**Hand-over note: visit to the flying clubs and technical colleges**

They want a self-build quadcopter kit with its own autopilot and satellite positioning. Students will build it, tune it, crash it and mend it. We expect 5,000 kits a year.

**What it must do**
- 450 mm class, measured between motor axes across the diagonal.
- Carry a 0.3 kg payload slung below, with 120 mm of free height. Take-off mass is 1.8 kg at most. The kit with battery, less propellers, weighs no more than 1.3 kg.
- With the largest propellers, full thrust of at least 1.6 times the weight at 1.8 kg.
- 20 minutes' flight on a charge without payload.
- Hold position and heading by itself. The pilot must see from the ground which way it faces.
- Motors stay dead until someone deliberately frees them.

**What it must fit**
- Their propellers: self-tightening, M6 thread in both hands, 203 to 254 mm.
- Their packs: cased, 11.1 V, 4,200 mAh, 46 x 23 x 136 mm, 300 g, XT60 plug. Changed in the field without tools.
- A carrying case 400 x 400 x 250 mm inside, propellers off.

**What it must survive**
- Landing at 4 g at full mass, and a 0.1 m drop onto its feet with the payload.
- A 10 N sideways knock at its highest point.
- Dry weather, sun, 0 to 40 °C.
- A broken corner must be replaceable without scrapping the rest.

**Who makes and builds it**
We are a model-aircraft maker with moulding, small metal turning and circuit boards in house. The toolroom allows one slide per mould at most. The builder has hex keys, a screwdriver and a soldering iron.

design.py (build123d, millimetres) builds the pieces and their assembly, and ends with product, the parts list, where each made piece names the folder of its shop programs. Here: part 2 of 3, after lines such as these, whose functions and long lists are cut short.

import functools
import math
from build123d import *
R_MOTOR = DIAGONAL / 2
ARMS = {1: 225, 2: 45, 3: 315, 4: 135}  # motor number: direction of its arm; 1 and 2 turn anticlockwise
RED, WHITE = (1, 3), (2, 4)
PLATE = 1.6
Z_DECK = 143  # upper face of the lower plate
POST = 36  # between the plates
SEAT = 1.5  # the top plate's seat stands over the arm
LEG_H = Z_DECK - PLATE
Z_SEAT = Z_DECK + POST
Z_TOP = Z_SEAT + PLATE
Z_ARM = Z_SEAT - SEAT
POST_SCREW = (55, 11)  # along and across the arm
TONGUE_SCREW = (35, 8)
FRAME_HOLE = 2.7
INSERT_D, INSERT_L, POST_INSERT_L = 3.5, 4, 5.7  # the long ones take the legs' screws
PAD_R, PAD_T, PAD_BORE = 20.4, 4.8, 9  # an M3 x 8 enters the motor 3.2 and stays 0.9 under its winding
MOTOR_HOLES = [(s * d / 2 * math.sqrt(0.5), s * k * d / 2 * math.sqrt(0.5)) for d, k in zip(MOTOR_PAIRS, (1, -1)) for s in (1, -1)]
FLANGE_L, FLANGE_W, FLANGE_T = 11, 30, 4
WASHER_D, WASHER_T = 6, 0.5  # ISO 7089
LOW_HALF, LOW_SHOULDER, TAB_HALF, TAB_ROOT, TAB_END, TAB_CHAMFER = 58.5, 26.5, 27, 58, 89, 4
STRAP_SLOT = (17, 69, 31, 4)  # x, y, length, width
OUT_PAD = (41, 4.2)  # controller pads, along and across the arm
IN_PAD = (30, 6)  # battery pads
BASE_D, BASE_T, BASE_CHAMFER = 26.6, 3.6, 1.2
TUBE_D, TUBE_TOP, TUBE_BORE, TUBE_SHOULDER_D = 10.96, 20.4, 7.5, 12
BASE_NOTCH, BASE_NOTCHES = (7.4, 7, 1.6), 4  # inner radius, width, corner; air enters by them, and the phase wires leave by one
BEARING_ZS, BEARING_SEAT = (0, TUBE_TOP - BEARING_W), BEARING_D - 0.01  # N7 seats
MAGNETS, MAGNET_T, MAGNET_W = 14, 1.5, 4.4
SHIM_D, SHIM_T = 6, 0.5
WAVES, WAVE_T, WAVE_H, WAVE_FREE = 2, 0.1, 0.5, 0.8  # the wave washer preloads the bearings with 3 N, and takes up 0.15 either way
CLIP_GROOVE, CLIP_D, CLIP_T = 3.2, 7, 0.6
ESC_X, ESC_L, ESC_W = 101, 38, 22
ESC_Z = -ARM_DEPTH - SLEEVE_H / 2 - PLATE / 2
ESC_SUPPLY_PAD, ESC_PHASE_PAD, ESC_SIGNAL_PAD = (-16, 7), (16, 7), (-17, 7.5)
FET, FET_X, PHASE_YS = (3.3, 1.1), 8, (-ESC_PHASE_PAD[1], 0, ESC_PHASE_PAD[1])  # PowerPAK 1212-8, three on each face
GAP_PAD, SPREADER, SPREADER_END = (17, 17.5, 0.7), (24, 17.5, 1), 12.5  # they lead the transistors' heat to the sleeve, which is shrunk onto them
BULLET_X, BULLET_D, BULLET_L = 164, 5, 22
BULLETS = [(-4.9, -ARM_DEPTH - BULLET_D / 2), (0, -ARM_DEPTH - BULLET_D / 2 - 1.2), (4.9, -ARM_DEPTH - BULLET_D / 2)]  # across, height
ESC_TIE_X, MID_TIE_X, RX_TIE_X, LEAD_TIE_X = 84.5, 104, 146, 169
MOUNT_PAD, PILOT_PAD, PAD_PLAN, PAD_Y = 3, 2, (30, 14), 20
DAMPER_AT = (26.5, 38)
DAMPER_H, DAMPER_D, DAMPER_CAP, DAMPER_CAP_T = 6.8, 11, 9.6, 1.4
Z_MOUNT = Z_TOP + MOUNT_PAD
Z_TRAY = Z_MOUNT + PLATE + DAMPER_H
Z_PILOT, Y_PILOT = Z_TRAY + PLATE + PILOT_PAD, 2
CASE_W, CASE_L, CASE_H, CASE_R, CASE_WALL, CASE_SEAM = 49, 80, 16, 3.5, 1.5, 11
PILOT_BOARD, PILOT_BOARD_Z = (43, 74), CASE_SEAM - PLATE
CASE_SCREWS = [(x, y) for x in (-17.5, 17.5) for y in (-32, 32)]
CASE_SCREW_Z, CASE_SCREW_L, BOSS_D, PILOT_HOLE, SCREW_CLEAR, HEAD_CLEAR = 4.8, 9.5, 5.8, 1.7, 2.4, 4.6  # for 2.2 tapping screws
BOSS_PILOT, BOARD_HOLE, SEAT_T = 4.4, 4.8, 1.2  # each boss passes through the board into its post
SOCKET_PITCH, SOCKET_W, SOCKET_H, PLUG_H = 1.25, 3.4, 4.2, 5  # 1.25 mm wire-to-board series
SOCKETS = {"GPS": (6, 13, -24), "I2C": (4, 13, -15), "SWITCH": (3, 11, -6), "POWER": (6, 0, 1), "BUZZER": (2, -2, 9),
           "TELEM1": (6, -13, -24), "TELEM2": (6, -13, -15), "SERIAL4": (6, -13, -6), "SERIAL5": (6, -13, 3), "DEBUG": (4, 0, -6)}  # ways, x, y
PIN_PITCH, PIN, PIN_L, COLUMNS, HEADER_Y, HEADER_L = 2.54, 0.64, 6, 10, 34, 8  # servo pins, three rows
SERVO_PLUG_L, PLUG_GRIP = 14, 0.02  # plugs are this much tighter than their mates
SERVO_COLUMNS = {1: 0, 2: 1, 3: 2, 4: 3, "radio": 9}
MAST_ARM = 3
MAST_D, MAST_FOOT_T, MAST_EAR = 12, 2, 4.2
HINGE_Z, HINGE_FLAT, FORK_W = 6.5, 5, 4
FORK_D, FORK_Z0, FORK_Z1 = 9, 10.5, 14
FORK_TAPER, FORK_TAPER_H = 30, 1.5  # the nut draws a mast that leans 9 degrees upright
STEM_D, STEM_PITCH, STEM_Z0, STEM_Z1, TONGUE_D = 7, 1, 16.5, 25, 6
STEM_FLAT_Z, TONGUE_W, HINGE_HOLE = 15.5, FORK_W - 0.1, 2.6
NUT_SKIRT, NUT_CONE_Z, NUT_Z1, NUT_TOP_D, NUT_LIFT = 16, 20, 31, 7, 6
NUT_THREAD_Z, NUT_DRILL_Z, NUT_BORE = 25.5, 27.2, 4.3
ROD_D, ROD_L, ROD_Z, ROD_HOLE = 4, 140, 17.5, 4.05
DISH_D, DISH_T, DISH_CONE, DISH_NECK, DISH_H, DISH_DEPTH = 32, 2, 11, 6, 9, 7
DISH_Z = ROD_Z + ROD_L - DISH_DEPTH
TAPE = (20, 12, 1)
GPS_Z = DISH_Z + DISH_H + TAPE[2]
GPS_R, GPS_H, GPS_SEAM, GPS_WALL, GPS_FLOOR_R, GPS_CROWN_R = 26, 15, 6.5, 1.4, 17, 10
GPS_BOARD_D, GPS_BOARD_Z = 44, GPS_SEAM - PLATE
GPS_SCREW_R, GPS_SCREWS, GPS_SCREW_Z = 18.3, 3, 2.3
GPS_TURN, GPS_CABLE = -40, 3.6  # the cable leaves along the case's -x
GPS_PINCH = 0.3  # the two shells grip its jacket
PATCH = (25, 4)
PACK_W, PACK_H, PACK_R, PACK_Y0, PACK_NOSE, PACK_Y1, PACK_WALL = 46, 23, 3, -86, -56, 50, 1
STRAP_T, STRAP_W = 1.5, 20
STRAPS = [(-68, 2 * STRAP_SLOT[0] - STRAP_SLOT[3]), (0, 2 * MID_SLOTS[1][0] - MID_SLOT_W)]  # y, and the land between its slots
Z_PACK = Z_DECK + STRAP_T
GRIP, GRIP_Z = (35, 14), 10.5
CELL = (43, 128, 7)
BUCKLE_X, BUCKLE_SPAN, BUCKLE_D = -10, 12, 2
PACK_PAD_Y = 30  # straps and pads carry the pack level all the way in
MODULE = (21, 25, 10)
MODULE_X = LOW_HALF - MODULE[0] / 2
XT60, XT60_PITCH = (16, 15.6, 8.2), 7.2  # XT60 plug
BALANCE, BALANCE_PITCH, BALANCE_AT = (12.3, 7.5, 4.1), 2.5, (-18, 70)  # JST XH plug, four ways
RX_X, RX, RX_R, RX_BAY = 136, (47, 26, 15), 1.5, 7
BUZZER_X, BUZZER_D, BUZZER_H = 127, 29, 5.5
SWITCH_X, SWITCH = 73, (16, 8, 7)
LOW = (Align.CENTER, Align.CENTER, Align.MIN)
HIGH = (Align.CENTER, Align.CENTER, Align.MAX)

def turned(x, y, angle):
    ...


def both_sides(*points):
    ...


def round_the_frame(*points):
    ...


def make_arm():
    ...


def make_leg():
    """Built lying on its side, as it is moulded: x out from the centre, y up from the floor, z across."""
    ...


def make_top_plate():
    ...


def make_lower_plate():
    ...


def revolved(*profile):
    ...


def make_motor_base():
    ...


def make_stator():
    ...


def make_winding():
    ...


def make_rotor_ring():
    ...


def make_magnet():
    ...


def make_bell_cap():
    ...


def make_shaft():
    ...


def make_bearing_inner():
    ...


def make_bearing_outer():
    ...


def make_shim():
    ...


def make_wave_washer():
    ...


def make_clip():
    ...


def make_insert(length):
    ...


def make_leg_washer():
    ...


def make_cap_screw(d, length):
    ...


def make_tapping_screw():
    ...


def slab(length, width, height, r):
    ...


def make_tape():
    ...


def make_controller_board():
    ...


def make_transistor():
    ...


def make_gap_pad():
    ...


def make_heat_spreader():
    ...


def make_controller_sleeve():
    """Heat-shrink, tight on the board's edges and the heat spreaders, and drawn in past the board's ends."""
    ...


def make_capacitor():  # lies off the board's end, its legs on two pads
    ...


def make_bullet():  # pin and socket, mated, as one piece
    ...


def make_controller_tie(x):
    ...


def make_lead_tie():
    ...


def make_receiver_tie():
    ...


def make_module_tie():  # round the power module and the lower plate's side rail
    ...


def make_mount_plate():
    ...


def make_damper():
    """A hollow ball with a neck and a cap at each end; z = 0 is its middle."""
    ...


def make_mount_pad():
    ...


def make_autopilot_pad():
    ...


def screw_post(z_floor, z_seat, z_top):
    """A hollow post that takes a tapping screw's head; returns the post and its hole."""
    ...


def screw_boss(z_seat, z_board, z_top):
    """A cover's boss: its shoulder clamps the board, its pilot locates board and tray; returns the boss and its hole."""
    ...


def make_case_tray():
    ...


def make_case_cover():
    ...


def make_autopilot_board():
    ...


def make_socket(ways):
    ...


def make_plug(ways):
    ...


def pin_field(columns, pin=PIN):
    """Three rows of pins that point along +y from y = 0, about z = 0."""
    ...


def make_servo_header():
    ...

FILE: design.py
def make_servo_plug():
    with BuildPart() as plug:
        Box(PIN_PITCH - 0.04, SERVO_PLUG_L, 3 * PIN_PITCH - 0.1, align=(Align.CENTER, Align.MIN, Align.CENTER))
        chamfer(plug.edges().filter_by(Axis.Y).group_by(Axis.X)[0], 0.5)  # the key
        add(pin_field(1, PIN - PLUG_GRIP), mode=Mode.SUBTRACT)
    return plug.part


# ---------------------------------------------------------------- Mast and GPS
MAST_SCREWS = [turned(*p, ARMS[MAST_ARM]) for p in (POST_SCREW, TONGUE_SCREW)]
MAST_X, MAST_Y = (sum(c) / 2 for c in zip(*MAST_SCREWS))
MAST_EARS = [(x - MAST_X, y - MAST_Y) for x, y in MAST_SCREWS]
FORK_FLOOR = HINGE_Z - TONGUE_D / 2
FORK_TIP_R = FORK_D / 2 - FORK_TAPER_H * math.tan(math.radians(FORK_TAPER))


@functools.cache
def make_mast_base():
    with BuildPart() as base:
        with BuildSketch() as foot:
            SlotCenterPoint((0, 0), MAST_EARS[0], 2 * MAST_EAR)
            Circle(MAST_D / 2)
            fillet([v for v in foot.vertices() if abs(math.hypot(v.X, v.Y) - MAST_D / 2) < 1e-3], 3.5)
            with Locations(*MAST_EARS):
                Circle(FRAME_HOLE / 2, mode=Mode.SUBTRACT)
        extrude(amount=MAST_FOOT_T)
        with BuildSketch():
            Circle(MAST_D / 2)
            Rectangle(2 * HINGE_FLAT, MAST_D + 1, mode=Mode.INTERSECT)
        extrude(amount=FORK_Z0)
        add(revolved((0, 0), (FORK_D / 2, 0), (FORK_D / 2, FORK_Z1 - FORK_TAPER_H), (FORK_TIP_R, FORK_Z1), (0, FORK_Z1)))  # the nut's skirt slides over this
        with Locations((0, 0, FORK_FLOOR)):
            Box(FORK_W, MAST_D + 1, FORK_Z1, align=LOW, mode=Mode.SUBTRACT)
        with Locations(Pos(0, 0, HINGE_Z) * Rot(0, 90, 0)):
            Cylinder(FRAME_HOLE / 2, MAST_D, align=LOW, mode=Mode.SUBTRACT)
            Cylinder(2.5 / 2, MAST_D, align=HIGH, mode=Mode.SUBTRACT)  # M2.5
    return base.part


@functools.cache
def make_mast_stem():
    r, thread = TONGUE_D / 2, STEM_D / 2
    with BuildPart() as stem:
        with BuildSketch(Plane.XZ):
            with BuildLine():
                RadiusArc((0, HINGE_Z - r), (r, HINGE_Z), -r)
                Polyline((r, HINGE_Z), (r, STEM_Z0), (thread, STEM_Z0 + 0.5), (thread, STEM_Z1 - 0.6), (thread - 0.6, STEM_Z1),
                         (ROD_HOLE / 2, STEM_Z1), (ROD_HOLE / 2, ROD_Z), (0, ROD_Z), (0, HINGE_Z - r))
            make_face()
        revolve(axis=Axis.Z)
        with Locations(*[(s * (TONGUE_W / 2 + r), 0, STEM_FLAT_Z) for s in (1, -1)]):
            Box(TONGUE_D, 2 * TONGUE_D, STEM_Z1, align=HIGH, mode=Mode.SUBTRACT)
        with Locations(Pos(0, 0, HINGE_Z) * Rot(0, 90, 0)):
            Cylinder(HINGE_HOLE / 2, TONGUE_D, mode=Mode.SUBTRACT)
    return stem.part


NUT_OUTSIDE = [(MAST_D / 2 - 0.3, FORK_Z0), (MAST_D / 2, FORK_Z0 + 0.3), (MAST_D / 2, NUT_CONE_Z), (NUT_TOP_D / 2, NUT_Z1)]


@functools.cache
def make_mast_nut():
    skirt, core = FORK_D / 2 + 0.05, (STEM_D - STEM_PITCH) / 2
    return revolved(*NUT_OUTSIDE, (NUT_BORE / 2, NUT_Z1), (NUT_BORE / 2, NUT_DRILL_Z), (core, NUT_DRILL_Z), (core, NUT_THREAD_Z), (STEM_D / 2, NUT_THREAD_Z),
                    (STEM_D / 2, NUT_SKIRT), (skirt, NUT_SKIRT), (skirt, FORK_Z0 + 0.3), (skirt + 0.3, FORK_Z0))


def make_mast_rod():
    with BuildPart() as rod:
        Cylinder(ROD_D / 2, ROD_L, align=LOW)
    return rod.part


DISH_OUTSIDE = [(DISH_NECK / 2, 0), (DISH_CONE / 2, DISH_H - DISH_T), (DISH_D / 2 - 0.5, DISH_H - DISH_T), (DISH_D / 2, DISH_H - DISH_T + 0.5), (DISH_D / 2, DISH_H - 0.3), (DISH_D / 2 - 0.3, DISH_H)]


@functools.cache
def make_mast_dish():
    return revolved(*DISH_OUTSIDE, (0, DISH_H), (0, DISH_DEPTH), (ROD_HOLE / 2, DISH_DEPTH), (ROD_HOLE / 2, 0))


def gps_dome(flat, height, wall=0):
    """Half the puck from the seam up (height > 0) or down: flat to a radius, then an elliptic edge."""
    with BuildPart() as dome:
        with BuildSketch(Plane.XZ):
            with Locations((flat, GPS_SEAM)):
                Ellipse(GPS_R - wall - flat, abs(height) - wall)
                Rectangle(GPS_R, 2 * abs(height), align=(Align.MIN, Align.CENTER), mode=Mode.INTERSECT)
            with Locations((0, GPS_SEAM)):
                Rectangle(flat, 2 * (abs(height) - wall), align=(Align.MIN, Align.CENTER))
                Rectangle(3 * GPS_R, GPS_H, align=(Align.CENTER, Align.MIN if height > 0 else Align.MAX), mode=Mode.INTERSECT)
        revolve(axis=Axis.Z)
    return dome.part


def gps_cable_way():
    with BuildPart() as way:
        with BuildSketch(Plane.YZ.offset(-GPS_R - 1)):
            with Locations((0, GPS_SEAM)):
                Circle((GPS_CABLE - GPS_PINCH) / 2)
        extrude(amount=GPS_R + 1 - GPS_BOARD_D / 2)
    return way.part


@functools.cache
def make_gps_tray():
    post, hole = screw_post(GPS_WALL - 0.2, GPS_SCREW_Z, GPS_BOARD_Z)
    outside, inside, way = gps_dome(GPS_FLOOR_R, -GPS_SEAM), gps_dome(GPS_FLOOR_R, -GPS_SEAM, GPS_WALL), gps_cable_way()
    rim = GPS_R - GPS_WALL
    lip = revolved((rim - 1.4, GPS_SEAM - 3.4), (rim + 0.3, GPS_SEAM - 2), (rim + 0.3, GPS_SEAM), (rim - 0.2, GPS_SEAM), (rim - 0.35, GPS_SEAM + 1), (rim - 1.3, GPS_SEAM + 1))
    with BuildPart() as tray:
        add(outside)
        add(inside, mode=Mode.SUBTRACT)
        add(lip)
        fillet([e for e in tray.edges() if e.is_closed and GPS_WALL + 0.1 < e.center().Z < GPS_SEAM - 0.1], GPS_WALL / 2)  # the lip's root
        with PolarLocations(GPS_SCREW_R, GPS_SCREWS):
            add(post)
            add(hole, mode=Mode.SUBTRACT)
        add(way, mode=Mode.SUBTRACT)
        with Locations((-GPS_R, 0, GPS_SEAM)):
            Box(2 * (GPS_R - GPS_BOARD_D / 2), GPS_CABLE + 0.4, 2, align=LOW, mode=Mode.SUBTRACT)
    return tray.part


@functools.cache
def make_gps_cover():
    outside, inside, way = gps_dome(GPS_CROWN_R, GPS_H - GPS_SEAM), gps_dome(GPS_CROWN_R, GPS_H - GPS_SEAM, GPS_WALL), gps_cable_way()
    boss, hole = screw_boss(GPS_SCREW_Z, GPS_SEAM, GPS_H - 1.5)
    with BuildPart() as cover:
        add(outside)
        add(inside, mode=Mode.SUBTRACT)
        with PolarLocations(GPS_SCREW_R, GPS_SCREWS):
            add(boss)
            add(hole, mode=Mode.SUBTRACT)
        add(gps_dome(GPS_CROWN_R, GPS_H - GPS_SEAM, -2) - outside, mode=Mode.SUBTRACT)
        with Locations((0, 0, GPS_H)):  # recess for the badge
            Cylinder(GPS_CROWN_R + 2, 0.6, mode=Mode.SUBTRACT)
        add(way, mode=Mode.SUBTRACT)
    return cover.part


@functools.cache
def make_gps_board():
    with BuildPart() as board:
        with BuildSketch():
            Circle(GPS_BOARD_D / 2)
            with PolarLocations(GPS_SCREW_R, GPS_SCREWS):
                Circle(BOARD_HOLE / 2, mode=Mode.SUBTRACT)
        extrude(amount=PLATE)
    return board.part


def make_patch_antenna():
    with BuildPart() as patch:
        add(slab(PATCH[0], PATCH[0], PATCH[1], 2))
        with Locations((0, 0, PATCH[1])):
            Box(PATCH[0] - 5, PATCH[0] - 5, 0.1, align=LOW)
    return patch.part


# ---------------------------------------------------------------- Battery: z = 0 is its underside
def pack_section(inset=0):
    with BuildSketch() as section:
        with Locations((0, PACK_H / 2)):
            RectangleRounded(PACK_W - 2 * inset, PACK_H - 2 * inset, PACK_R - inset)
    return section.sketch


def make_battery_case():
    with BuildPart() as case:
        extrude(Plane.XZ.offset(-PACK_Y1) * pack_section(), amount=PACK_Y1 - PACK_NOSE)
        chamfer(case.edges().group_by(Axis.Y)[-1], PACK_WALL)  # leads the tail over straps and pads
        extrude(Plane.XZ.offset(PACK_WALL - PACK_Y1) * pack_section(PACK_WALL), amount=PACK_Y1 - PACK_NOSE, mode=Mode.SUBTRACT)
    return case.part


def make_battery_nose():
    with BuildPart() as nose:
        extrude(Plane.XZ.offset(-PACK_NOSE) * pack_section(), amount=PACK_NOSE - PACK_Y0)
        chamfer(nose.edges().group_by(Axis.Y)[0], 1.6)
        extrude(Plane.XZ.offset(-PACK_NOSE) * pack_section(PACK_WALL), amount=PACK_NOSE - PACK_Y0 - 5, mode=Mode.SUBTRACT)
        with BuildSketch(Plane.XZ.offset(-PACK_Y0)):
            with Locations((0, GRIP_Z)):
                RectangleRounded(*GRIP, GRIP[1] / 2 - 0.5)
        extrude(amount=-1.5, mode=Mode.SUBTRACT)
    return nose.part


def make_battery_grip():
    with BuildPart() as grip:
        with BuildSketch(Plane.XZ.offset(-PACK_Y0)):
            with Locations((0, GRIP_Z)):
                RectangleRounded(*GRIP, GRIP[1] / 2 - 0.5)
        extrude(amount=-1.5)
        with Locations((0, PACK_Y0, GRIP_Z)), GridLocations(1.7, 0, 19, 1):
            Box(0.7, 1.2, PACK_H, mode=Mode.SUBTRACT)
    return grip.part


def make_battery_cell():
    with BuildPart() as cell:
        Box(*CELL, align=(Align.CENTER, Align.MAX, Align.MIN))
        fillet(cell.edges().filter_by(Axis.Y), 2.5)
    return cell.part


def buckle_bars():
    with BuildSketch() as bars:
        with Locations(*[(BUCKLE_X + s * BUCKLE_SPAN / 2, PACK_H + STRAP_T + BUCKLE_D / 2) for s in (1, -1)]):
            Circle(BUCKLE_D / 2)
    return bars.sketch


def make_strap(land):
    """Round the pack, down through two slots and across under the land between them."""
    bars = buckle_bars()
    with BuildSketch() as bundle:
        add(pack_section())
        Rectangle(land, STRAP_T + PLATE, align=(Align.CENTER, Align.MAX))
    with BuildPart() as strap:
        with BuildSketch(Plane.XZ):
            add(offset(bundle.sketch, STRAP_T, mode=Mode.PRIVATE))
            add(offset(bars, STRAP_T, mode=Mode.PRIVATE))
            add(bundle.sketch + bars, mode=Mode.SUBTRACT)
            with Locations((BUCKLE_X, PACK_H)):
                Rectangle(BUCKLE_SPAN - BUCKLE_D - 2 * STRAP_T - 0.4, 2 * STRAP_T + 1, mode=Mode.SUBTRACT)
        extrude(amount=STRAP_W / 2, both=True)
    return strap.part


def make_buckle():
    with BuildSketch(Plane.XY.offset(PACK_H + STRAP_T + BUCKLE_D / 2)) as loop:
        with Locations((BUCKLE_X, 0)):
            RectangleRounded(BUCKLE_SPAN, STRAP_W + 6, 2.5)
    path = loop.sketch.wire()
    with BuildPart() as buckle:
        with BuildSketch(Plane(path @ 0, z_dir=path % 0)):
            Circle(BUCKLE_D / 2)
        sweep(path=path)
    return buckle.part


def make_battery_pad():
    return slab(*PAD_PLAN, STRAP_T, 2)


# ---------------------------------------------------------------- Bought equipment
def xt60(length, inset):
    """The keyed body of an XT60 connector, along +x from x = 0."""
    w, h = XT60[1] / 2 - inset, XT60[2] / 2 - inset
    with BuildPart() as body:
        with BuildSketch(Plane.YZ):
            Polygon((-w, -h), (w - 2, -h), (w, 2 - h), (w, h - 2), (w - 2, h), (-w, h), align=None)
        extrude(amount=length)
    return body.part


def make_power_module():
    with BuildPart() as module:
        Box(*MODULE, align=LOW)
        fillet(module.edges().filter_by(Axis.X), 2.5)
    return module.part


def make_battery_socket():
    with BuildPart() as socket:
        add(xt60(XT60[0] - 4, 0))
        with Locations((4, 0, 0)):
            add(xt60(XT60[0], 0.9), mode=Mode.SUBTRACT)
    return socket.part


def make_battery_plug():
    with BuildPart() as plug:
        with Locations((4, 0, 0)):
            add(xt60(XT60[0] / 2, 0.9 - PLUG_GRIP / 2))
        with Locations((XT60[0] - 4, 0, 0)):
            add(xt60(XT60[0] / 2, 0))
    return plug.part


def make_balance_plug():
    with BuildPart() as plug:
        Box(*BALANCE, align=LOW)
        with Locations((0, BALANCE[1] / 2, BALANCE[2] / 2)), GridLocations(BALANCE_PITCH, 0, 4, 1):
            Box(1, BALANCE[1], 1, mode=Mode.SUBTRACT)
        with Locations((0, 0, BALANCE[2])), GridLocations(3 * BALANCE_PITCH, 0, 2, 1):  # the keys
            Box(0.8, BALANCE[1] - 2, 0.7, align=LOW)
    return plug.part


def make_receiver():
    with BuildPart() as receiver:
        Box(*RX, align=LOW)
        fillet(receiver.edges(), RX_R)
        with Locations((-RX[0] / 2, 0, RX[2] / 2)):  # servo pins for six channels and the bind plug
            Box(2 * RX_BAY, 7 * PIN_PITCH + 2, 3 * PIN_PITCH + 1.5, mode=Mode.SUBTRACT)
        with Locations(Pos(RX_BAY - RX[0] / 2, 0, RX[2] / 2) * Rot(0, 0, 90)):
            add(pin_field(7))
        with Locations((-8, 0, RX[2])):  # the seam of the pin cover
            Box(1, RX[1], 1, mode=Mode.SUBTRACT)
    return receiver.part


def make_buzzer():
    with BuildPart() as buzzer:
        Cylinder(BUZZER_D / 2, BUZZER_H, align=LOW)
        fillet(buzzer.edges().group_by(Axis.Z)[-1], 1.2)
        with BuildSketch():
            SlotOverall(BUZZER_D + 10, 6)
            with GridLocations(BUZZER_D + 5, 0, 2, 1):
                Circle(1.1, mode=Mode.SUBTRACT)
        extrude(amount=2)
        with Locations((0, 0, BUZZER_H)):
            Cylinder(1.5, 4, mode=Mode.SUBTRACT)
    return buzzer.part


def make_switch():
    with BuildPart() as switch:
        Box(*SWITCH, align=LOW)
        fillet(switch.edges().filter_by(Axis.X), 2.5)
        with Locations(Pos(SWITCH[0] / 2, 0, SWITCH[2] / 2) * Rot(0, 90, 0)):
            Cylinder(SWITCH[2] / 2 - 0.8, 3, align=LOW)
    return switch.part


# ---------------------------------------------------------------- Places
def on_arm(n, x=0, y=0, z=0):
    return Rot(0, 0, ARMS[n]) * Pos(x, y, Z_ARM + z)


def on_motor(n, x=0, y=0, z=0):
    return on_arm(n, R_MOTOR + x, y, z)


def on_controller(n, flip, x, y=0, z=0):
    """Over the board's upper face, or under its lower one if flip is 180."""
    return on_arm(n, ESC_X, 0, ESC_Z + PLATE / 2) * Rot(flip, 0, 0) * Pos(x, y, PLATE / 2 + z)


FLIP = Rot(180, 0, 0)
PILOT = Pos(0, Y_PILOT, Z_PILOT)
MAST = Pos(MAST_X, MAST_Y, Z_TOP)
GPS = MAST * Pos(0, 0, GPS_Z) * Rot(0, 0, GPS_TURN)
PINS_Y, PINS_Z = HEADER_Y + HEADER_L / 2, PILOT_BOARD_Z - 1.5 * PIN_PITCH
Z_MODULE = Z_DECK + TAPE[2]
XT60_AT = Pos(TAB_HALF, STRAP_SLOT[1], Z_DECK + XT60[2] / 2) * Rot(0, 0, 180)  # the pair lies free on its leads, on the rear tab
RX_ARM, BUZZER_ARM, BUZZER_TURN, SWITCH_TURN = 2, 4, 45, 80
TOP_SCREWS = [p for p in round_the_frame(POST_SCREW, TONGUE_SCREW) if p not in MAST_SCREWS]


def column_x(k):
    return (k - (COLUMNS - 1) / 2) * PIN_PITCH


def in_sockets(ways, *names):
    """The places of the sockets with so many ways: all, or those named."""
    return [PILOT * Pos(x, y, CASE_SEAM) for name, (n, x, y) in SOCKETS.items() if n == ways and (name in names or not names)]


# ---------------------------------------------------------------- Wiring
def run(place, *points, body="frame"):
    """Points of a cable, each (x, y, z, heading), given in the frame of place."""
    turn = Rot(*place.orientation)
    return [[body, list((place * Pos(*p[:3])).position), list((turn * Pos(*p[3])).position.normalized())] for p in points]


def cable(d, finish, *runs):
    return {"d": d, "finish": finish, "through": [point for part in runs for point in part]}


def ribbon(d, colours, *runs, across=(1, 0, 0), pitches=(1, SOCKET_PITCH), on_pads=None):
    """Cores side by side along one way. colours: one for each pin of the plug, None where it stays empty; across: how they lie at its end, in the plug;
    pitches: their spacing at the two ends; on_pads: how they lie at its start, from where the lead twists evenly."""
    points, sides, side = [point for part in runs for point in part], [], Vector(across)
    for _, _, heading in reversed(points):
        side = (side - Vector(heading) * side.dot(Vector(heading))).normalized()
        sides.insert(0, side)
    if on_pads:
        twist = sides[0].get_signed_angle(Vector(on_pads), Vector(points[0][2]))
        sides = [side.rotate(Axis((0, 0, 0), heading), twist * (1 - k / (len(points) - 1))) for k, (side, (_, _, heading)) in enumerate(zip(sides, points))]
    steps = [side * pitch for side, pitch in zip(sides, (pitches[0], *[d] * (len(points) - 2), pitches[1]))]
    cores = [(pin, colour) for pin, colour in enumerate(colours) if colour]
    for k, (pin, colour) in enumerate(cores):
        lanes = [k - (len(cores) - 1) / 2] * (len(points) - 1) + [pin - (len(colours) - 1) / 2]
        yield cable(d, f"{colour} plastic", [[body, list(Vector(at) + apart * lane), heading] for (body, at, heading), apart, lane in zip(points, steps, lanes)])


CRAFT = Pos(0, 0, 0)
UP, DOWN, FORE, AFT, INWARD, OUTWARD = (0, 0, 1), (0, 0, -1), (0, -1, 0), (0, 1, 0), (-1, 0, 0), (1, 0, 0)
ESC_TOP = ESC_Z + PLATE


def into_socket(name, side):
    """Over the autopilot from that side, and down into a plug."""
    _, x, y = SOCKETS[name]
    z = CASE_SEAM + SOCKET_H + PLUG_H / 2
    return run(PILOT, (x + 6.5 * side[0], y + 6.5 * side[1], z + 6.5, (-side[0], -side[1], 0)), (x, y, z, DOWN))


def into_servo_plug(key, side, reach):
    """Round the autopilot's rear from that side, into a servo plug."""
    x, y = column_x(SERVO_COLUMNS[key]), PINS_Y + SERVO_PLUG_L
    return run(PILOT, (x + side * 9, y + reach, PINS_Z, (-side, 0, 0)), (x, y, PINS_Z, FORE))


def motor_wires(n):
    for k, through, (y, z) in zip((-1, 0, 1), (-3, 2.3, 4.2), BULLETS):
        yield cable(1.8, "black rubber", run(on_arm(n), (R_MOTOR - BASE_NOTCH[0] - 2.2, k * 1.9, 1.7, INWARD), (208, (through + k * 1.9) / 2, 1.9, (-1, through / 20, -0.1)),
                                             (200.3, through, -4, (-0.6, 0, -0.8)), (188, (through + y) / 2, z - 2, (-1, (y - through) / 20, -0.1)), (BULLET_X + BULLET_L / 2, y, z, INWARD)))
        yield cable(1.8, "black rubber", run(on_arm(n), (BULLET_X - BULLET_L / 2, y, z, INWARD), (ESC_X + ESC_PHASE_PAD[0], k * ESC_PHASE_PAD[1], ESC_TOP + 0.9, INWARD)))


def supply_wires(n):
    for s, finish in ((1, "red rubber"), (-1, "black rubber")):
        yield cable(2.4, finish, run(on_arm(n), (ESC_X + ESC_SUPPLY_PAD[0], s * ESC_SUPPLY_PAD[1], ESC_TOP + 1.2, INWARD), (75, s * 6.6, -12.2, (-1, 0, -0.25)),
                                     (62, s * 4.5, -23, (-0.7, 0, -0.7)), (OUT_PAD[0], s * OUT_PAD[1], SEAT - POST + 1.2, INWARD)))


def signal_lead(n):
    s = 1 if ARMS[n] in (45, 315) else -1
    start = run(on_arm(n), (ESC_X + ESC_SIGNAL_PAD[0], ESC_SIGNAL_PAD[1], ESC_Z - 0.8, INWARD), (75, 6.8, -15.8, (-1, -0.2, -0.2)), (57, 0, -23, INWARD))
    if n in RED:  # up through the top plate's inner slot, clear of the folded mast
        rise = run(CRAFT, (s * 30, -25, 158, (-s * 0.3, 0.8, 0.4)), (s * 26, -7, Z_TOP, (0, 0.3, 1)), (s * 28, 12, 193, (s * 0.1, 1, 0.3)), (s * 34, 48, 200, (0, 1, 0)))
    else:  # up through the arm's eye
        rise = run(on_arm(n), (45, 0, -9, UP), (45, 0, 9, UP)) + run(CRAFT, (s * 33, 46, 201, (-s * 0.1, 1, 0.1)))
    # white from the controller's signal pad to the lowest pin, black from its ground pad to the uppermost; the middle pin stays empty
    return ribbon(1.1, ("white", None, "black"), start, rise, into_servo_plug(n, s, 9 + 2 * n), across=UP, pitches=(1.1, PIN_PITCH), on_pads=along(n, -90))


def battery_leads():
    """From the pack to its plug, from the socket round the outside of a post to the power module, and the cells' taps to the balance plug."""
    z = Z_MODULE + MODULE[2] / 2
    for s, finish in ((1, "red rubber"), (-1, "black rubber")):
        lane = s * XT60_PITCH / 2
        yield cable(3.5, finish, run(CRAFT, (-6 + 2.5 * s, PACK_Y1, z + 4, AFT)), run(XT60_AT, (XT60[0] + 4, lane, 0, INWARD)))
        yield cable(3.5, finish, run(XT60_AT, (0, lane, 0, INWARD)), run(on_arm(RX_ARM), (82 - 2 * s, 0, z - Z_ARM, FORE)),
                    run(CRAFT, (76 - 2.5 * s, 16, z, FORE), (LOW_HALF, lane, z, INWARD)))
    x, y = BALANCE_AT
    yield from ribbon(1.4, ("red", "white", "white", "black"), run(CRAFT, (x + 2, PACK_Y1, z + 4, AFT), (x, y - BALANCE[1] / 2, Z_DECK + BALANCE[2] / 2, AFT)), pitches=(1.5, BALANCE_PITCH))


def gps_leads():
    """The turns lie loose on the rod, so the loop beside the puck feeds cable down as the mast folds."""
    r = (ROD_D + GPS_CABLE) / 2 + 0.3
    coil = [(*turned(r, 0, a), z, (*turned(0, 0.38, a), -1)) for a, z in zip(range(-90, 361, 90), range(135, 50, -16))]
    fork = (-5, 14, 37, (-0.7, 0.65, -0.2))
    yield cable(GPS_CABLE, "black rubber", run(GPS, (-GPS_BOARD_D / 2, 0, GPS_SEAM, INWARD), (-GPS_R - 3, 0, GPS_SEAM, INWARD), body="mast"),
                run(MAST, (-37, 24, 170, (-1, -0.1, 0.1)), (-50, 9, 171, (0, -1, -0.15)), (-38, -6, 164.5, (0.85, -0.25, -0.5)), (-12, -7, 148.5, (0.8, 0, -0.6)), *coil, body="mast"),
                run(MAST, fork))
    # 5 V on pin 1, the serial pair on 2 and 3, ground on 6
    yield from ribbon(0.8, ("red", "white", "white", None, None, "black"), run(MAST, fork, (-15, 16, 38, (-0.8, -0.6, 0.1))), into_socket("GPS", (0.5, 0.85)))
    yield from ribbon(0.8, ("white", "white"), run(MAST, fork), into_socket("I2C", (0.7, 0.7)))


def equipment_leads():
    receiver, top = on_arm(RX_ARM, RX_X, 0, TAPE[2] + RX[2] / 2), Z_MODULE + MODULE[2]
    for s, finish in ((1, "red rubber"), (-1, "black rubber")):
        slope = (-7, 0, -2)
        yield cable(3.5, finish, run(CRAFT, (MODULE_X - MODULE[0] / 2, s * IN_PAD[1], Z_DECK + 3.8, slope), (IN_PAD[0], s * IN_PAD[1], Z_DECK + 1.8, slope)))
    yield from ribbon(0.8, ("red", "red", "white", "white", "black", "black"),
                      run(CRAFT, (42, 6, top, UP), (25.5, 2, Z_TOP, (-0.1, 0, 1)), (26, 1, 197, (0.1, 0, 1)), (24, 2, 216, (-0.6, 0.3, 0.7))), into_socket("POWER", (0.9, 0.4)))
    yield from ribbon(1.1, ("white", "red", "black"), run(receiver, (RX_BAY - RX[0] / 2 - SERVO_PLUG_L, 3 * PIN_PITCH, 0, INWARD)),
                      run(CRAFT, (48, 70, 195, (-1, 0, 0.35))), into_servo_plug("radio", 1, 9), across=UP, pitches=(PIN_PITCH, PIN_PITCH))
    yield from ribbon(0.8, ("red", "white", "black"), run(on_arm(RX_ARM, SWITCH_X, 0, TAPE[2]) * Rot(0, 0, SWITCH_TURN), (-SWITCH[0] / 2, 0, SWITCH[2] / 2, INWARD)),
                      run(CRAFT, (54, 30, 190, (-0.6, -0.6, 0.5)), (32, 6, 212, (-0.6, -0.5, 0.55))), into_socket("SWITCH", (0.85, 0.5)))
    yield from ribbon(0.9, ("red", "black"), run(on_arm(BUZZER_ARM), (BUZZER_X - BUZZER_D / 2, 0, 3.5, INWARD), (80, 0, 5.5, INWARD)),
                      run(CRAFT, (-38, 30, 197, (0.3, -0.2, 1)), (-22, 24, 216, (1, -0.5, 0.35))), into_socket("BUZZER", (-0.8, 0.6)))
    for s, finish in ((1, "black plastic"), (-1, "white plastic")):  # the two aerials lie along the arm, open at their ends
        yield cable(1.2, finish, run(receiver, (RX[0] / 2, s * 7, -3, OUTWARD)), run(on_arm(RX_ARM), (185, s * 10, 5, OUTWARD), (204, s * 15, 0.6, (1, s * 0.2, -0.2))))


# ---------------------------------------------------------------- Names of copies, and steps of assembly
def some(name, n, count=1):
    """The copies of a piece that belong to motor n."""
    return [f"{name}-{count * (n - 1) + k + 1}" for k in range(count)]


def every(name, count):
    return some(name, 1, count)


def step(copies, way=UP, travel=40):
    return {"put": [copies] if isinstance(copies, str) else copies, "from": list(way), "travel": travel}


def group(name, first, *steps):
    return {"group": name, "steps": [{"put": [first] if isinstance(first, str) else first}, *steps]}


def tied(*copies):
    return [{"put": [copy], "in_place": "tied"} for copy in copies]


def along(n, angle=0):
    return (*turned(1, 0, ARMS[n] + angle), 0)


ARM_OF = {1: "Red arm-1", 3: "Red arm-2", 2: "White arm-1", 4: "White arm-2"}
CAP_OF = {1: "Right-hand bell cap-1", 2: "Right-hand bell cap-2", 3: "Left-hand bell cap-1", 4: "Left-hand bell cap-2"}
SOCKET_COPIES = every("Six-way socket", len(in_sockets(6))) + every("Four-way socket", len(in_sockets(4))) + ["Three-way socket-1", "Two-way socket-1"]
PLUGGED = [(f"{ways}-way plug-{k}", f"{ways}-way socket-{k}") for ways, k in (("Six", 1), ("Six", 2), ("Four", 1), ("Three", 1), ("Two", 1))]
GPS_CASE_SCREWS = [f"Case screw-{len(CASE_SCREWS) + k + 1}" for k in range(GPS_SCREWS)]


def inserts(n):
    return some("Insert", n, 4), some("Post insert", n, 2)


def top_screws(n):
    return [f"Top screw-{k + 1}" for k, p in enumerate(TOP_SCREWS) if p in [turned(x, y, ARMS[n]) for x, y in both_sides(POST_SCREW, TONGUE_SCREW)]]


def controller_faces(n):
    """For the upper and the lower face: its transistors, gap pad and heat spreader."""
    return zip((some("High-side transistor", n, 3), some("Low-side transistor", n, 3)), some("Gap pad", n, 2), some("Heat spreader", n, 2))


def rotor(n):
    return [CAP_OF[n], f"Rotor ring-{n}", f"Shaft-{n}", f"Shaft clip-{n}", *some("Magnet", n, MAGNETS), f"Shim-{n}", f"Wave washer-{n}", *some("Bearing inner ring", n, 2)]


def arm_joins(n):
    return [*([i, ARM_OF[n], "press"] for side in inserts(n) for i in side),  # knurled, and pressed in hot
            *([b, f"Motor base-{n}", "press"] for b in some("Bearing outer ring", n, 2)), [f"Stator-{n}", f"Motor base-{n}", "glue"],
            [f"Shaft-{n}", CAP_OF[n], "press"], [CAP_OF[n], f"Rotor ring-{n}", "press"],
            *([m, f"Rotor ring-{n}", "glue"] for m in some("Magnet", n, MAGNETS)), [f"Shaft clip-{n}", f"Shaft-{n}", "snap"],
            [f"Controller capacitor-{n}", f"Controller board-{n}", "solder"], [f"Controller sleeve-{n}", f"Controller board-{n}", "crimp"],  # shrunk on by heat
            *([fet, f"Controller board-{n}", "solder"] for fets, _, _ in controller_faces(n) for fet in fets),
            *([pad, part, "glue"] for fets, pad, spreader in controller_faces(n) for part in (*fets, spreader)),
            [f"Controller tie-{n}", ARM_OF[n], "tie"], [f"Controller tie-{n}", f"Controller sleeve-{n}", "tie"],
            [f"Lead tie-{n}", ARM_OF[n], "tie"], *([f"Lead tie-{n}", b, "tie"] for b in some("Bullet connector", n, 3))]


def arm_steps(n):
    (low_in, top_in), (low_out, top_out) = (some(name, n, 2) for name in ("Bearing inner ring", "Bearing outer ring"))
    cooled = [step(part, way, 10) for face, way in zip(controller_faces(n), (UP, DOWN)) for part in face]
    # each finished bell is balanced with a dab of resin between two magnets
    return [group(f"bell {n}", f"Rotor ring-{n}", step(CAP_OF[n], UP, 10), step(some("Magnet", n, MAGNETS), DOWN, 20), step(f"Shaft-{n}", DOWN, 30)),
            group(f"motor {n}", f"Motor base-{n}", step([low_in, low_out], DOWN, 10), step([top_in, top_out], UP, 10), step([f"Stator-{n}", f"Winding-{n}"], UP, 25),
                  step(f"Wave washer-{n}", UP, 5), step(f"@bell {n}", UP, 30), step(f"Shim-{n}", DOWN, 5), step(f"Shaft clip-{n}", along(n, 180), 20)),
            group(f"controller {n}", f"Controller board-{n}", *cooled, step(f"Controller capacitor-{n}", along(n, 180), 10), step(f"Controller sleeve-{n}", along(n), 55)),
            group(f"arm {n}", ARM_OF[n], step(inserts(n)[0], UP, 10), step(inserts(n)[1], DOWN, 10), step(f"@motor {n}", UP, 10), step(some("Motor screw", n, 4), DOWN, 60),
                  step(f"@controller {n}", DOWN, 30), *tied(f"Controller tie-{n}"), *(step(some("Bullet connector", n, 3)[k], DOWN, 50) for k in (0, 2, 1)), *tied(f"Lead tie-{n}"))]


def made(folder, material, finish, **more):
    return {"folder": folder, "material": material, "finish": finish, **more}


def bought(name, material, finish, grams, **more):
    return {"bought": name, "material": material, "finish": finish, "grams": grams, **more}


def thread(male, d, pitch, start, end):
    return {"male": male, "d": d, "pitch": pitch, "from": list(start), "to": list(end)}


if __name__ == "__main__":
    arm, leg, insert, post_insert, cap = make_arm(), make_leg(), make_insert(INSERT_L), make_insert(POST_INSERT_L), make_bell_cap()
    top_screw, long_screw, leg_screw = (make_cap_screw(2.5, length) for length in (6, 8, 12))
    leg_washer, wave_washer, magnet = make_leg_washer(), make_wave_washer(), make_magnet()
    transistor, gap_pad, spreader = make_transistor(), make_gap_pad(), make_heat_spreader()
    battery_pad, buckle = make_battery_pad(), make_buckle()
    motor_screw, tapping = make_cap_screw(3, 8), make_tapping_screw()
    inner, outer, shim, clip = make_bearing_inner(), make_bearing_outer(), make_shim(), make_clip()
    sleeve, capacitor, bullet, root_tie, lead_tie = make_controller_sleeve(), make_capacitor(), make_bullet(), make_controller_tie(ESC_TIE_X), make_lead_tie()
    tape, mount_pad, pilot_pad, servo_plug, cell = make_tape(), make_mount_pad(), make_autopilot_pad(), make_servo_plug(), make_battery_cell()
    socket_6, plug_6 = make_socket(6), make_plug(6)

    assembly = Compound(children=[
        Pos(0, 0, LEG_H) * make_lower_plate(),  # Lower plate-1
        Pos(0, 0, Z_SEAT) * make_top_plate(),  # Top plate-1
        *[on_arm(n) * arm for n in RED],  # Red arm
        *[on_arm(n) * arm for n in WHITE],  # White arm
        *[Rot(0, 0, a) * Rot(90, 0, 0) * leg for a in ARMS.values()],  # Leg
        *[on_arm(n, x, y, SEAT) * insert for n in ARMS for x, y in both_sides(POST_SCREW, TONGUE_SCREW)],  # Insert
        *[on_arm(n, x, y, SEAT - POST) * FLIP * post_insert for n in ARMS for x, y in both_sides(POST_SCREW)],  # Post insert
        *[Pos(x, y, Z_TOP) * top_screw for x, y in TOP_SCREWS],  # Top screw
        *[Pos(x, y, LEG_H - FLANGE_T) * FLIP * leg_washer for x, y in round_the_frame(POST_SCREW)],  # Leg washer
        *[Pos(x, y, LEG_H - FLANGE_T - WASHER_T) * FLIP * leg_screw for x, y in round_the_frame(POST_SCREW)],  # Leg screw
        *[Pos(x, y, Z_TOP + MAST_FOOT_T) * long_screw for x, y in MAST_SCREWS],  # Long screw
        *[on_motor(n) * make_motor_base() for n in ARMS],  # Motor base
        *[on_motor(n) * make_stator() for n in ARMS],  # Stator
        *[on_motor(n) * make_winding() for n in ARMS],  # Winding
        *[on_motor(n, z=z) * outer for n in ARMS for z in BEARING_ZS],  # Bearing outer ring
        *[on_motor(n, z=z) * inner for n in ARMS for z in BEARING_ZS],  # Bearing inner ring
        *[on_motor(n) * make_rotor_ring() for n in ARMS],  # Rotor ring
        *[on_motor(n) * Rot(0, 0, k * 360 / MAGNETS) * magnet for n in ARMS for k in range(MAGNETS)],  # Magnet
        *[on_motor(n) * cap for n in (1, 2)],  # Right-hand bell cap
        *[on_motor(n) * cap for n in (3, 4)],  # Left-hand bell cap
        *[on_motor(n) * make_shaft() for n in ARMS],  # Shaft
        *[on_motor(n, z=TUBE_TOP) * wave_washer for n in ARMS],  # Wave washer
        *[on_motor(n, z=-SHIM_T) * shim for n in ARMS],  # Shim
        *[on_motor(n, z=-SHIM_T - CLIP_T) * clip for n in ARMS],  # Shaft clip
        *[on_motor(n, x, y, -PAD_T) * FLIP * motor_screw for n in ARMS for x, y in MOTOR_HOLES],  # Motor screw
        *[on_arm(n, ESC_X, 0, ESC_Z) * make_controller_board() for n in ARMS],  # Controller board
        *[on_controller(n, 0, FET_X, y) * transistor for n in ARMS for y in PHASE_YS],  # High-side transistor
        *[on_controller(n, 180, FET_X, y) * transistor for n in ARMS for y in PHASE_YS],  # Low-side transistor
        *[on_controller(n, flip, SPREADER_END - GAP_PAD[0] / 2, z=FET[1]) * gap_pad for n in ARMS for flip in (0, 180)],  # Gap pad
        *[on_controller(n, flip, SPREADER_END - SPREADER[0] / 2, z=FET[1] + GAP_PAD[2]) * spreader for n in ARMS for flip in (0, 180)],  # Heat spreader
        *[on_arm(n, ESC_X, 0, ESC_Z) * capacitor for n in ARMS],  # Controller capacitor
        *[on_arm(n, ESC_X, 0, ESC_Z) * sleeve for n in ARMS],  # Controller sleeve
        *[on_arm(n, BULLET_X, y, z) * Rot(0, 90, 0) * bullet for n in ARMS for y, z in BULLETS],  # Bullet connector
        *[on_arm(n) * root_tie for n in ARMS],  # Controller tie
        on_arm(RX_ARM) * make_controller_tie(MID_TIE_X),  # Middle tie-1
        *[on_arm(n) * lead_tie for n in ARMS],  # Lead tie
        on_arm(RX_ARM) * make_receiver_tie(),  # Receiver tie-1
        *[Pos(0, s * PAD_Y, Z_TOP) * mount_pad for s in (1, -1)],  # Mount pad
        *[Pos(0, 0, z) * make_mount_plate() for z in (Z_MOUNT, Z_TRAY)],  # Mount plate
        *[Pos(s * x, y, Z_TRAY - DAMPER_H / 2) * make_damper() for s in (1, -1) for x, y in both_sides(DAMPER_AT)],  # Damper
        *[Pos(0, s * PAD_Y, Z_TRAY + PLATE) * pilot_pad for s in (1, -1)],  # Autopilot pad
        PILOT * make_case_tray(),  # Autopilot tray-1
        PILOT * make_case_cover(),  # Autopilot cover-1
        PILOT * Pos(0, 0, PILOT_BOARD_Z) * make_autopilot_board(),  # Autopilot board-1
        PILOT * Pos(0, PINS_Y, PINS_Z) * make_servo_header(),  # Servo header-1
        *[PILOT * Pos(x, y, CASE_SCREW_Z) * FLIP * tapping for x, y in CASE_SCREWS],  # Case screw
        *[place * socket_6 for place in in_sockets(6)],  # Six-way socket
        *[place * make_socket(4) for place in in_sockets(4)],  # Four-way socket
        *[place * make_socket(3) for place in in_sockets(3)],  # Three-way socket
        *[place * make_socket(2) for place in in_sockets(2)],  # Two-way socket
        *[place * plug_6 for place in in_sockets(6, "GPS", "POWER")],  # Six-way plug
        *[place * make_plug(4) for place in in_sockets(4, "I2C")],  # Four-way plug
        *[place * make_plug(3) for place in in_sockets(3)],  # Three-way plug
        *[place * make_plug(2) for place in in_sockets(2)],  # Two-way plug
        *[PILOT * Pos(column_x(k), PINS_Y, PINS_Z) * servo_plug for k in SERVO_COLUMNS.values()],  # Servo plug
        on_arm(RX_ARM, RX_X + RX_BAY - RX[0] / 2, 3 * PIN_PITCH, TAPE[2] + RX[2] / 2) * Rot(0, 0, 90) * servo_plug,  # Servo plug
        MAST * make_mast_base(),  # Mast base-1
        MAST * make_mast_stem(),  # Mast stem-1
        MAST * make_mast_nut(),  # Mast nut-1
        MAST * Pos(HINGE_FLAT, 0, HINGE_Z) * Rot(0, 90, 0) * make_cap_screw(2.5, 10),  # Hinge screw-1
        MAST * Pos(0, 0, ROD_Z) * make_mast_rod(),  # Mast rod-1
        MAST * Pos(0, 0, DISH_Z) * make_mast_dish(),  # Mast dish-1
        GPS * make_gps_tray(),  # GPS tray-1
        GPS * make_gps_cover(),  # GPS cover-1
        GPS * Pos(0, 0, GPS_BOARD_Z) * make_gps_board(),  # GPS board-1
        GPS * Pos(0, 0, GPS_SEAM) * make_patch_antenna(),  # Patch antenna-1
        *[GPS * Pos(*turned(GPS_SCREW_R, 0, k * 360 / GPS_SCREWS), GPS_SCREW_Z) * FLIP * tapping for k in range(GPS_SCREWS)],  # Case screw
        GPS * Pos(0, 0, -TAPE[2]) * tape,  # Tape-1
        on_arm(RX_ARM, RX_X) * tape,  # Tape-2
        on_arm(BUZZER_ARM, BUZZER_X) * tape,  # Tape-3
        on_arm(RX_ARM, SWITCH_X) * Rot(0, 0, SWITCH_TURN) * tape,  # Tape-4
        Pos(LOW_HALF - TAPE[1] / 2, 0, Z_DECK) * Rot(0, 0, 90) * tape,  # Tape-5
        on_arm(RX_ARM, RX_X, 0, TAPE[2]) * make_receiver(),  # Receiver-1
        on_arm(BUZZER_ARM, BUZZER_X, 0, TAPE[2]) * Rot(0, 0, BUZZER_TURN) * make_buzzer(),  # Buzzer-1
        on_arm(RX_ARM, SWITCH_X, 0, TAPE[2]) * Rot(0, 0, SWITCH_TURN) * make_switch(),  # Safety switch-1
        Pos(MODULE_X, 0, Z_MODULE) * make_power_module(),  # Power module-1
        Pos(MODULE_X, 0, Z_MODULE) * Rot(0, 0, -90) * make_module_tie(),  # Module tie-1
        XT60_AT * make_battery_socket(),  # Battery socket-1
        XT60_AT * make_battery_plug(),  # Battery plug-1
        Pos(*BALANCE_AT, Z_DECK) * make_balance_plug(),  # Balance plug-1
        *[Pos(0, s * PACK_PAD_Y, Z_DECK) * battery_pad for s in (1, -1)],  # Battery pad
        Pos(0, 0, Z_PACK) * make_battery_case(),  # Battery case-1
        Pos(0, 0, Z_PACK) * make_battery_nose(),  # Battery nose-1
        Pos(0, 0, Z_PACK) * make_battery_grip(),  # Battery grip-1
        *[Pos(0, PACK_Y1 - PACK_WALL, Z_PACK + PACK_WALL + k * CELL[2]) * cell for k in range(3)],  # Battery cell
        Pos(0, STRAPS[0][0], Z_PACK) * make_strap(STRAPS[0][1]),  # Battery strap-1
        Pos(0, STRAPS[1][0], Z_PACK) * make_strap(STRAPS[1][1]),  # Middle strap-1
        *[Pos(0, y, Z_PACK) * buckle for y, _ in STRAPS],  # Strap buckle
    ])

    ALU, BLACK = "aluminium 6061-T6", "black anodised"
    STATOR = "wound stator 2212, 12 teeth, 920 rpm/V, 11.1 V 15 A"
    PACK = "lithium polymer battery pack 3S 11.1 V 4200 mAh 25C, cased, with balance lead"
    STRAP = "hook-and-loop battery strap 20 x 200 with buckle"
    product = {
        "name": "Quadcopter kit, 450 mm",
        "yearly": 5000,
        "pieces": {
            "Lower plate": made("lower_plate", "FR4", "black plastic"),
            "Top plate": made("top_plate", "FR4", "black plastic"),
            "Red arm": made("arm", "PA6-GF30", "#d2202f plastic"),
            "White arm": made("arm", "PA6-GF30", "#f2f2f0 plastic"),
            "Leg": made("leg", "PA6", "#f2f2f0 plastic"),
            "Insert": {"bought": "INSERT M2.5x4"},
            "Post insert": {"bought": "INSERT M2.5x5.7"},
            # every machine screw goes in with medium thread locker, and still comes out with its key
            "Top screw": {"bought": "ISO4762 M2.5x6", "finish": "zinc steel"},
            "Long screw": {"bought": "ISO4762 M2.5x8", "finish": "zinc steel"},
            "Leg screw": {"bought": "ISO4762 M2.5x12", "finish": "zinc steel"},  # 0.15 N m: its washer bears on the nylon with 13 MPa
            "Leg washer": {"bought": "ISO7089 M2.5", "finish": "zinc steel"},
            "Motor base": made("motor_base", ALU, BLACK, threads=[thread(False, 3, 0.5, (x, y, 0), (x, y, BASE_T)) for x, y in MOTOR_HOLES]),
            "Stator": bought(STATOR, "electrical steel", "dark grey paint", 14.5),
            "Winding": bought(STATOR, "copper", "copper", 8),
            "Bearing outer ring": {"bought": "BEARING 684"},
            "Bearing inner ring": {"bought": "BEARING 684"},
            "Rotor ring": made("rotor_ring", "mild steel S235", "black paint"),
            "Magnet": bought("neodymium arc magnet N42SH 12 x 4.4 x 1.5", "neodymium", "nickel", 0.6),
            "Right-hand bell cap": made("bell_cap_right", ALU, BLACK),
            "Left-hand bell cap": made("bell_cap_left", ALU, BLACK),
            "Shaft": made("shaft", "stainless steel 420", "stainless steel"),
            "Wave washer": bought(f"wave washer 4.1 x 6 x {WAVE_T}, free height {WAVE_FREE}, 3 N at {WAVE_H}", "spring steel", "blackened steel", 0.01, flexible=True),
            "Shim": bought("shim washer 4 x 6 x 0.5", "brass", "brass", 0.05),
            "Shaft clip": {"bought": "DIN6799 3.2"},
            "Motor screw": {"bought": "ISO4762 M3x8"},
            "Controller board": made("controller_board", "FR4", "green plastic"),
            "High-side transistor": bought("P-channel MOSFET SiSS27DN, 30 V 50 A, PowerPAK 1212-8", "epoxy and copper", "black plastic", 0.03),
            "Low-side transistor": bought("N-channel MOSFET SiS454DN, 20 V 35 A, PowerPAK 1212-8", "epoxy and copper", "black plastic", 0.03),
            "Gap pad": made("gap_pad", "silicone", "grey rubber"),
            "Heat spreader": made("heat_spreader", "aluminium 1050-H14", "aluminium"),
            "Controller capacitor": bought("electrolytic capacitor 220 uF 25 V, low ESR, 6.3 x 11", "aluminium", "black plastic", 0.6),
            "Controller sleeve": bought("heat-shrink sleeve, 35 flat x 48", "PVC", "#e8b830 plastic", 1.4, flexible=True),
            "Bullet connector": bought("bullet connector pair 3.5 mm 30 A, sleeved", "brass", "black rubber", 1.4),
            **{name: bought("cable tie 2.5 x 160, nylon, 80 N", "pa66", "black plastic", 0.3, flexible=True) for name in ("Controller tie", "Middle tie", "Lead tie", "Receiver tie", "Module tie")},
            "Mount pad": made("mount_pad", "foam", "dark grey rubber"),
            "Mount plate": made("mount_plate", "FR4", "black plastic"),
            "Damper": made("damper", "silicone", "#3f9fd6 rubber"),
            "Autopilot pad": made("autopilot_pad", "foam", "dark grey rubber"),
            "Autopilot tray": made("autopilot_tray", "ABS", "black plastic"),
            "Autopilot cover": made("autopilot_cover", "ABS", "black plastic"),
            "Autopilot board": made("autopilot_board", "FR4", "green plastic"),
            "Servo header": bought("pin header 3 x 10, 2.54 mm pitch, angled", "PBT and brass", "black plastic", 3),
            "Case screw": {"bought": "TAPPING 2.2x9.5"},
            **{f"{name}-way {part}": bought(f"wire-to-board {part}, 1.25 mm pitch, {ways} ways, keyed", "pa66", "white plastic", 0.15)
               for name, ways in (("Six", 6), ("Four", 4), ("Three", 3), ("Two", 2)) for part in ("socket", "plug")},
            "Servo plug": bought("servo plug, 3 ways, 2.54 mm pitch, keyed", "pa66", "black plastic", 0.4),
            "Mast base": made("mast_base", ALU, BLACK, threads=[thread(False, 2.5, 0.45, (-FORK_W / 2, 0, HINGE_Z), (-HINGE_FLAT, 0, HINGE_Z))]),
            "Mast stem": made("mast_stem", ALU, BLACK, threads=[thread(True, STEM_D, STEM_PITCH, (0, 0, STEM_Z0), (0, 0, STEM_Z1))]),
            "Mast nut": made("mast_nut", ALU, BLACK, threads=[thread(False, STEM_D, STEM_PITCH, (0, 0, NUT_SKIRT), (0, 0, NUT_THREAD_Z))]),
            "Hinge screw": {"bought": "ISO4762 M2.5x10", "finish": "blackened steel"},
            "Mast rod": bought("pultruded carbon fibre rod 4 x 140", "carbon fibre", "black plastic", 2.7),
            "Mast dish": made("mast_dish", ALU, BLACK),
            "GPS tray": made("gps_tray", "ASA", "black plastic"),
            "GPS cover": made("gps_cover", "ASA", "black plastic"),
            "GPS board": made("gps_board", "FR4", "green plastic"),
            "Patch antenna": bought("ceramic patch antenna 25 x 25 x 4, 1575 MHz", "ceramic", "#c9a98a plastic", 9.5),
            "Tape": bought("double-sided foam tape 20 x 12 x 1", "foam", "dark grey rubber", 0.1),
            "Receiver": bought("radio receiver 2.4 GHz, 6 channels, 5 V 0.2 W", "ABS", "black plastic", 15),
            "Buzzer": bought("piezo buzzer 29 mm, 5 V 0.05 W", "ABS", "black plastic", 4),
            "Safety switch": bought("safety push switch with LED, sleeved, 3.3 V", "ABS", "black plastic", 2),
            "Power module": bought("power module 60 A with current sensor and 5.3 V 3 A regulator", "FR4 in PVC", "black plastic", 17),
            "Battery socket": bought("XT60 socket, 60 A, keyed", "pa66", "#e8b830 plastic", 3.5),
            "Battery plug": bought("XT60 plug, 60 A, keyed", "pa66", "#e8b830 plastic", 3.5),
            "Balance plug": bought("JST XH plug, 2.5 mm pitch, 4 ways, keyed", "pa66", "white plastic", 0.4),
            "Battery pad": made("battery_pad", "foam", "dark grey rubber"),
            "Battery case": bought(PACK, "ABS", "black plastic", 15),
            "Battery nose": bought(PACK, "ABS", "#f0a028 plastic", 8),
            "Battery grip": bought(PACK, "ABS", "#9a9a94 plastic", 1),
            "Battery cell": bought(PACK, "lithium polymer", "aluminium", 92),
            **{name: bought(STRAP, "fabric", "#f0b030 fabric", 4, flexible=True) for name in ("Battery strap", "Middle strap")},
            "Strap buckle": bought(STRAP, "pa66", "black plastic", 0.4),
        },
        "bodies": {
            "frame": ["Lower plate-1"],
            **{f"rotor {n}": rotor(n) for n in ARMS},
            "mast": ["Mast stem-1", "Mast rod-1", "Mast dish-1", "Tape-1", "GPS tray-1", "GPS cover-1", "GPS board-1", "Patch antenna-1", *GPS_CASE_SCREWS],
            "mast nut": ["Mast nut-1"],
        },
        "joins": [
            *(join for n in ARMS for join in arm_joins(n)),
            # pads and tapes are self-adhesive
            *([pad, other, "glue"] for pad in every("Mount pad", 2) for other in ("Top plate-1", "Mount plate-1")),
            *([damper, plate, "snap"] for damper in every("Damper", 4) for plate in every("Mount plate", 2)),
            *([pad, other, "glue"] for pad in every("Autopilot pad", 2) for other in ("Mount plate-2", "Autopilot tray-1")),
            *([part, "Autopilot board-1", "solder"] for part in SOCKET_COPIES + ["Servo header-1"]),
            *([plug, socket, "press"] for plug, socket in PLUGGED),  # plugs hold by their contacts' springs, and pull out by hand
            *([plug, "Servo header-1", "press"] for plug in every("Servo plug", 5)), ["Servo plug-6", "Receiver-1", "press"],
            ["Mast rod-1", "Mast stem-1", "glue"], ["Mast rod-1", "Mast dish-1", "glue"], ["Patch antenna-1", "GPS board-1", "solder"],
            *([f"Tape-{k + 1}", part, "glue"] for k, pair in enumerate((("Mast dish-1", "GPS tray-1"), (ARM_OF[RX_ARM], "Receiver-1"), (ARM_OF[BUZZER_ARM], "Buzzer-1"),
                                                                      (ARM_OF[RX_ARM], "Safety switch-1"), ("Lower plate-1", "Power module-1"))) for part in pair),
            ["Receiver tie-1", "Receiver-1", "tie"], ["Receiver tie-1", ARM_OF[RX_ARM], "tie"],
            ["Middle tie-1", f"Controller sleeve-{RX_ARM}", "tie"], ["Middle tie-1", ARM_OF[RX_ARM], "tie"],
            ["Module tie-1", "Power module-1", "tie"], ["Module tie-1", "Lower plate-1", "tie"],
            ["Battery plug-1", "Battery socket-1", "press"], *([part, "Lower plate-1", "rests"] for part in ("Battery socket-1", "Balance plug-1")),  # they hang on their leads
            *([pad, "Lower plate-1", "glue"] for pad in every("Battery pad", 2)),
            ["Battery nose-1", "Battery case-1", "glue"], ["Battery grip-1", "Battery nose-1", "glue"], *([c, "Battery case-1", "glue"] for c in every("Battery cell", 3)),
            # each strap is drawn tight through its buckle, and closed by hook and loop
            *([strap, part, "tie"] for strap, pack in (("Battery strap-1", "Battery nose-1"), ("Middle strap-1", "Battery case-1")) for part in (pack, "Lower plate-1")),
        ],
        "joints": [
            *({"name": f"motor {n}", "type": "hinge", "on": "frame", "moves": f"rotor {n}", "at": list(on_motor(n).position), "axis": list(UP)} for n in ARMS),
            {"name": "mast fold", "type": "hinge", "on": "frame", "moves": "mast", "at": [MAST_X, MAST_Y, Z_TOP + HINGE_Z], "axis": list(OUTWARD), "range": [-90, 90],
             "after": {"mast lock": 360 * NUT_LIFT / STEM_PITCH}, "holds_by": ["Mast nut-1", "Mast base-1"]},
            {"name": "mast lock", "type": "screw", "on": "mast", "moves": "mast nut", "at": [MAST_X, MAST_Y, Z_TOP], "axis": list(UP), "pitch": STEM_PITCH,
             "range": [0, 360 * (STEM_Z1 - NUT_SKIRT + 1) / STEM_PITCH], "comes_out": True},
        ],
        "stops": [{"joint": "mast lock", "at": 0, "between": ["Mast nut-1", "Mast base-1"]},
                  *({"joint": "mast fold", "at": end, "between": ["Mast stem-1", "Mast base-1"]} for end in (-90, 90))],
        # 0.0104 N m/A at 9 A steady and 12 A peak; 8,000 rpm under a propeller
        "drives": [{"joint": f"motor {n}", "by": [f"Stator-{n}", f"Rotor ring-{n}"], "rated": 0.09, "peak": 0.12, "speed": 48000, "brake": False} for n in ARMS],
        # the four rotors lift 32 N with their propellers, which are taken off here; the payload hangs under the rear tab, which has no copper, on M3 screws through its two slots
        "tools": [{"on": "Lower plate-1", "at": [0, STRAP_SLOT[1], LEG_H], "payload_kg": 0.3}],
        "balances": True,
        # Rails
        #   11.1 V, 48 A peak: battery (4200 mAh, 25C), 14 AWG leads, XT60, power module (60 A),
        #     the lower plate's pours, 18 AWG pairs to the four speed controllers (20 A each; 12 A peak drawn)
        #     As in all such craft, nothing may cut this rail in flight: the autopilot watches its volts, and the charger each cell's through the balance plug
        #   5.3 V, 3 A: power module, six-wire lead (with the volt and amp signals), the autopilot's fuse and diode (4.9 V behind it); from there through two 0.5 A current-limited
        #     switches, one to the GPS, buzzer and serial sockets and one to the receiver, so that a short in a lead leaves the processors running
        #     USB feeds the same rail through a diode of its own, and can't reach the power module or the motors' rail
        #   3.3 V, 0.5 A: regulators on the autopilot and GPS boards.  5 V, 50 mA: each controller's own regulator
        # Motors 1 to 4: each controller's six-transistor bridge, three 20 AWG phase wires with bullet connectors; rotor position from the idle phase;
        #   no brake, encoder or fan. Each controller's signal lead goes to the autopilot output of its motor's number
        # GPS and compass: one cable down the mast to the GPS and I2C sockets. Receiver: three-wire lead to the radio pins. Buzzer: BUZZER socket
        # Stop: the safety switch, on the SWITCH socket, makes the I/O processor block all motor outputs; once freed, the motors stay stopped
        #   until the pilot arms them from the transmitter with the throttle closed; pulling the XT60 isolates the battery
        "cables": [*(wire for n in ARMS for wire in (*motor_wires(n), *supply_wires(n), *signal_lead(n))), *battery_leads(), *gps_leads(), *equipment_leads()],
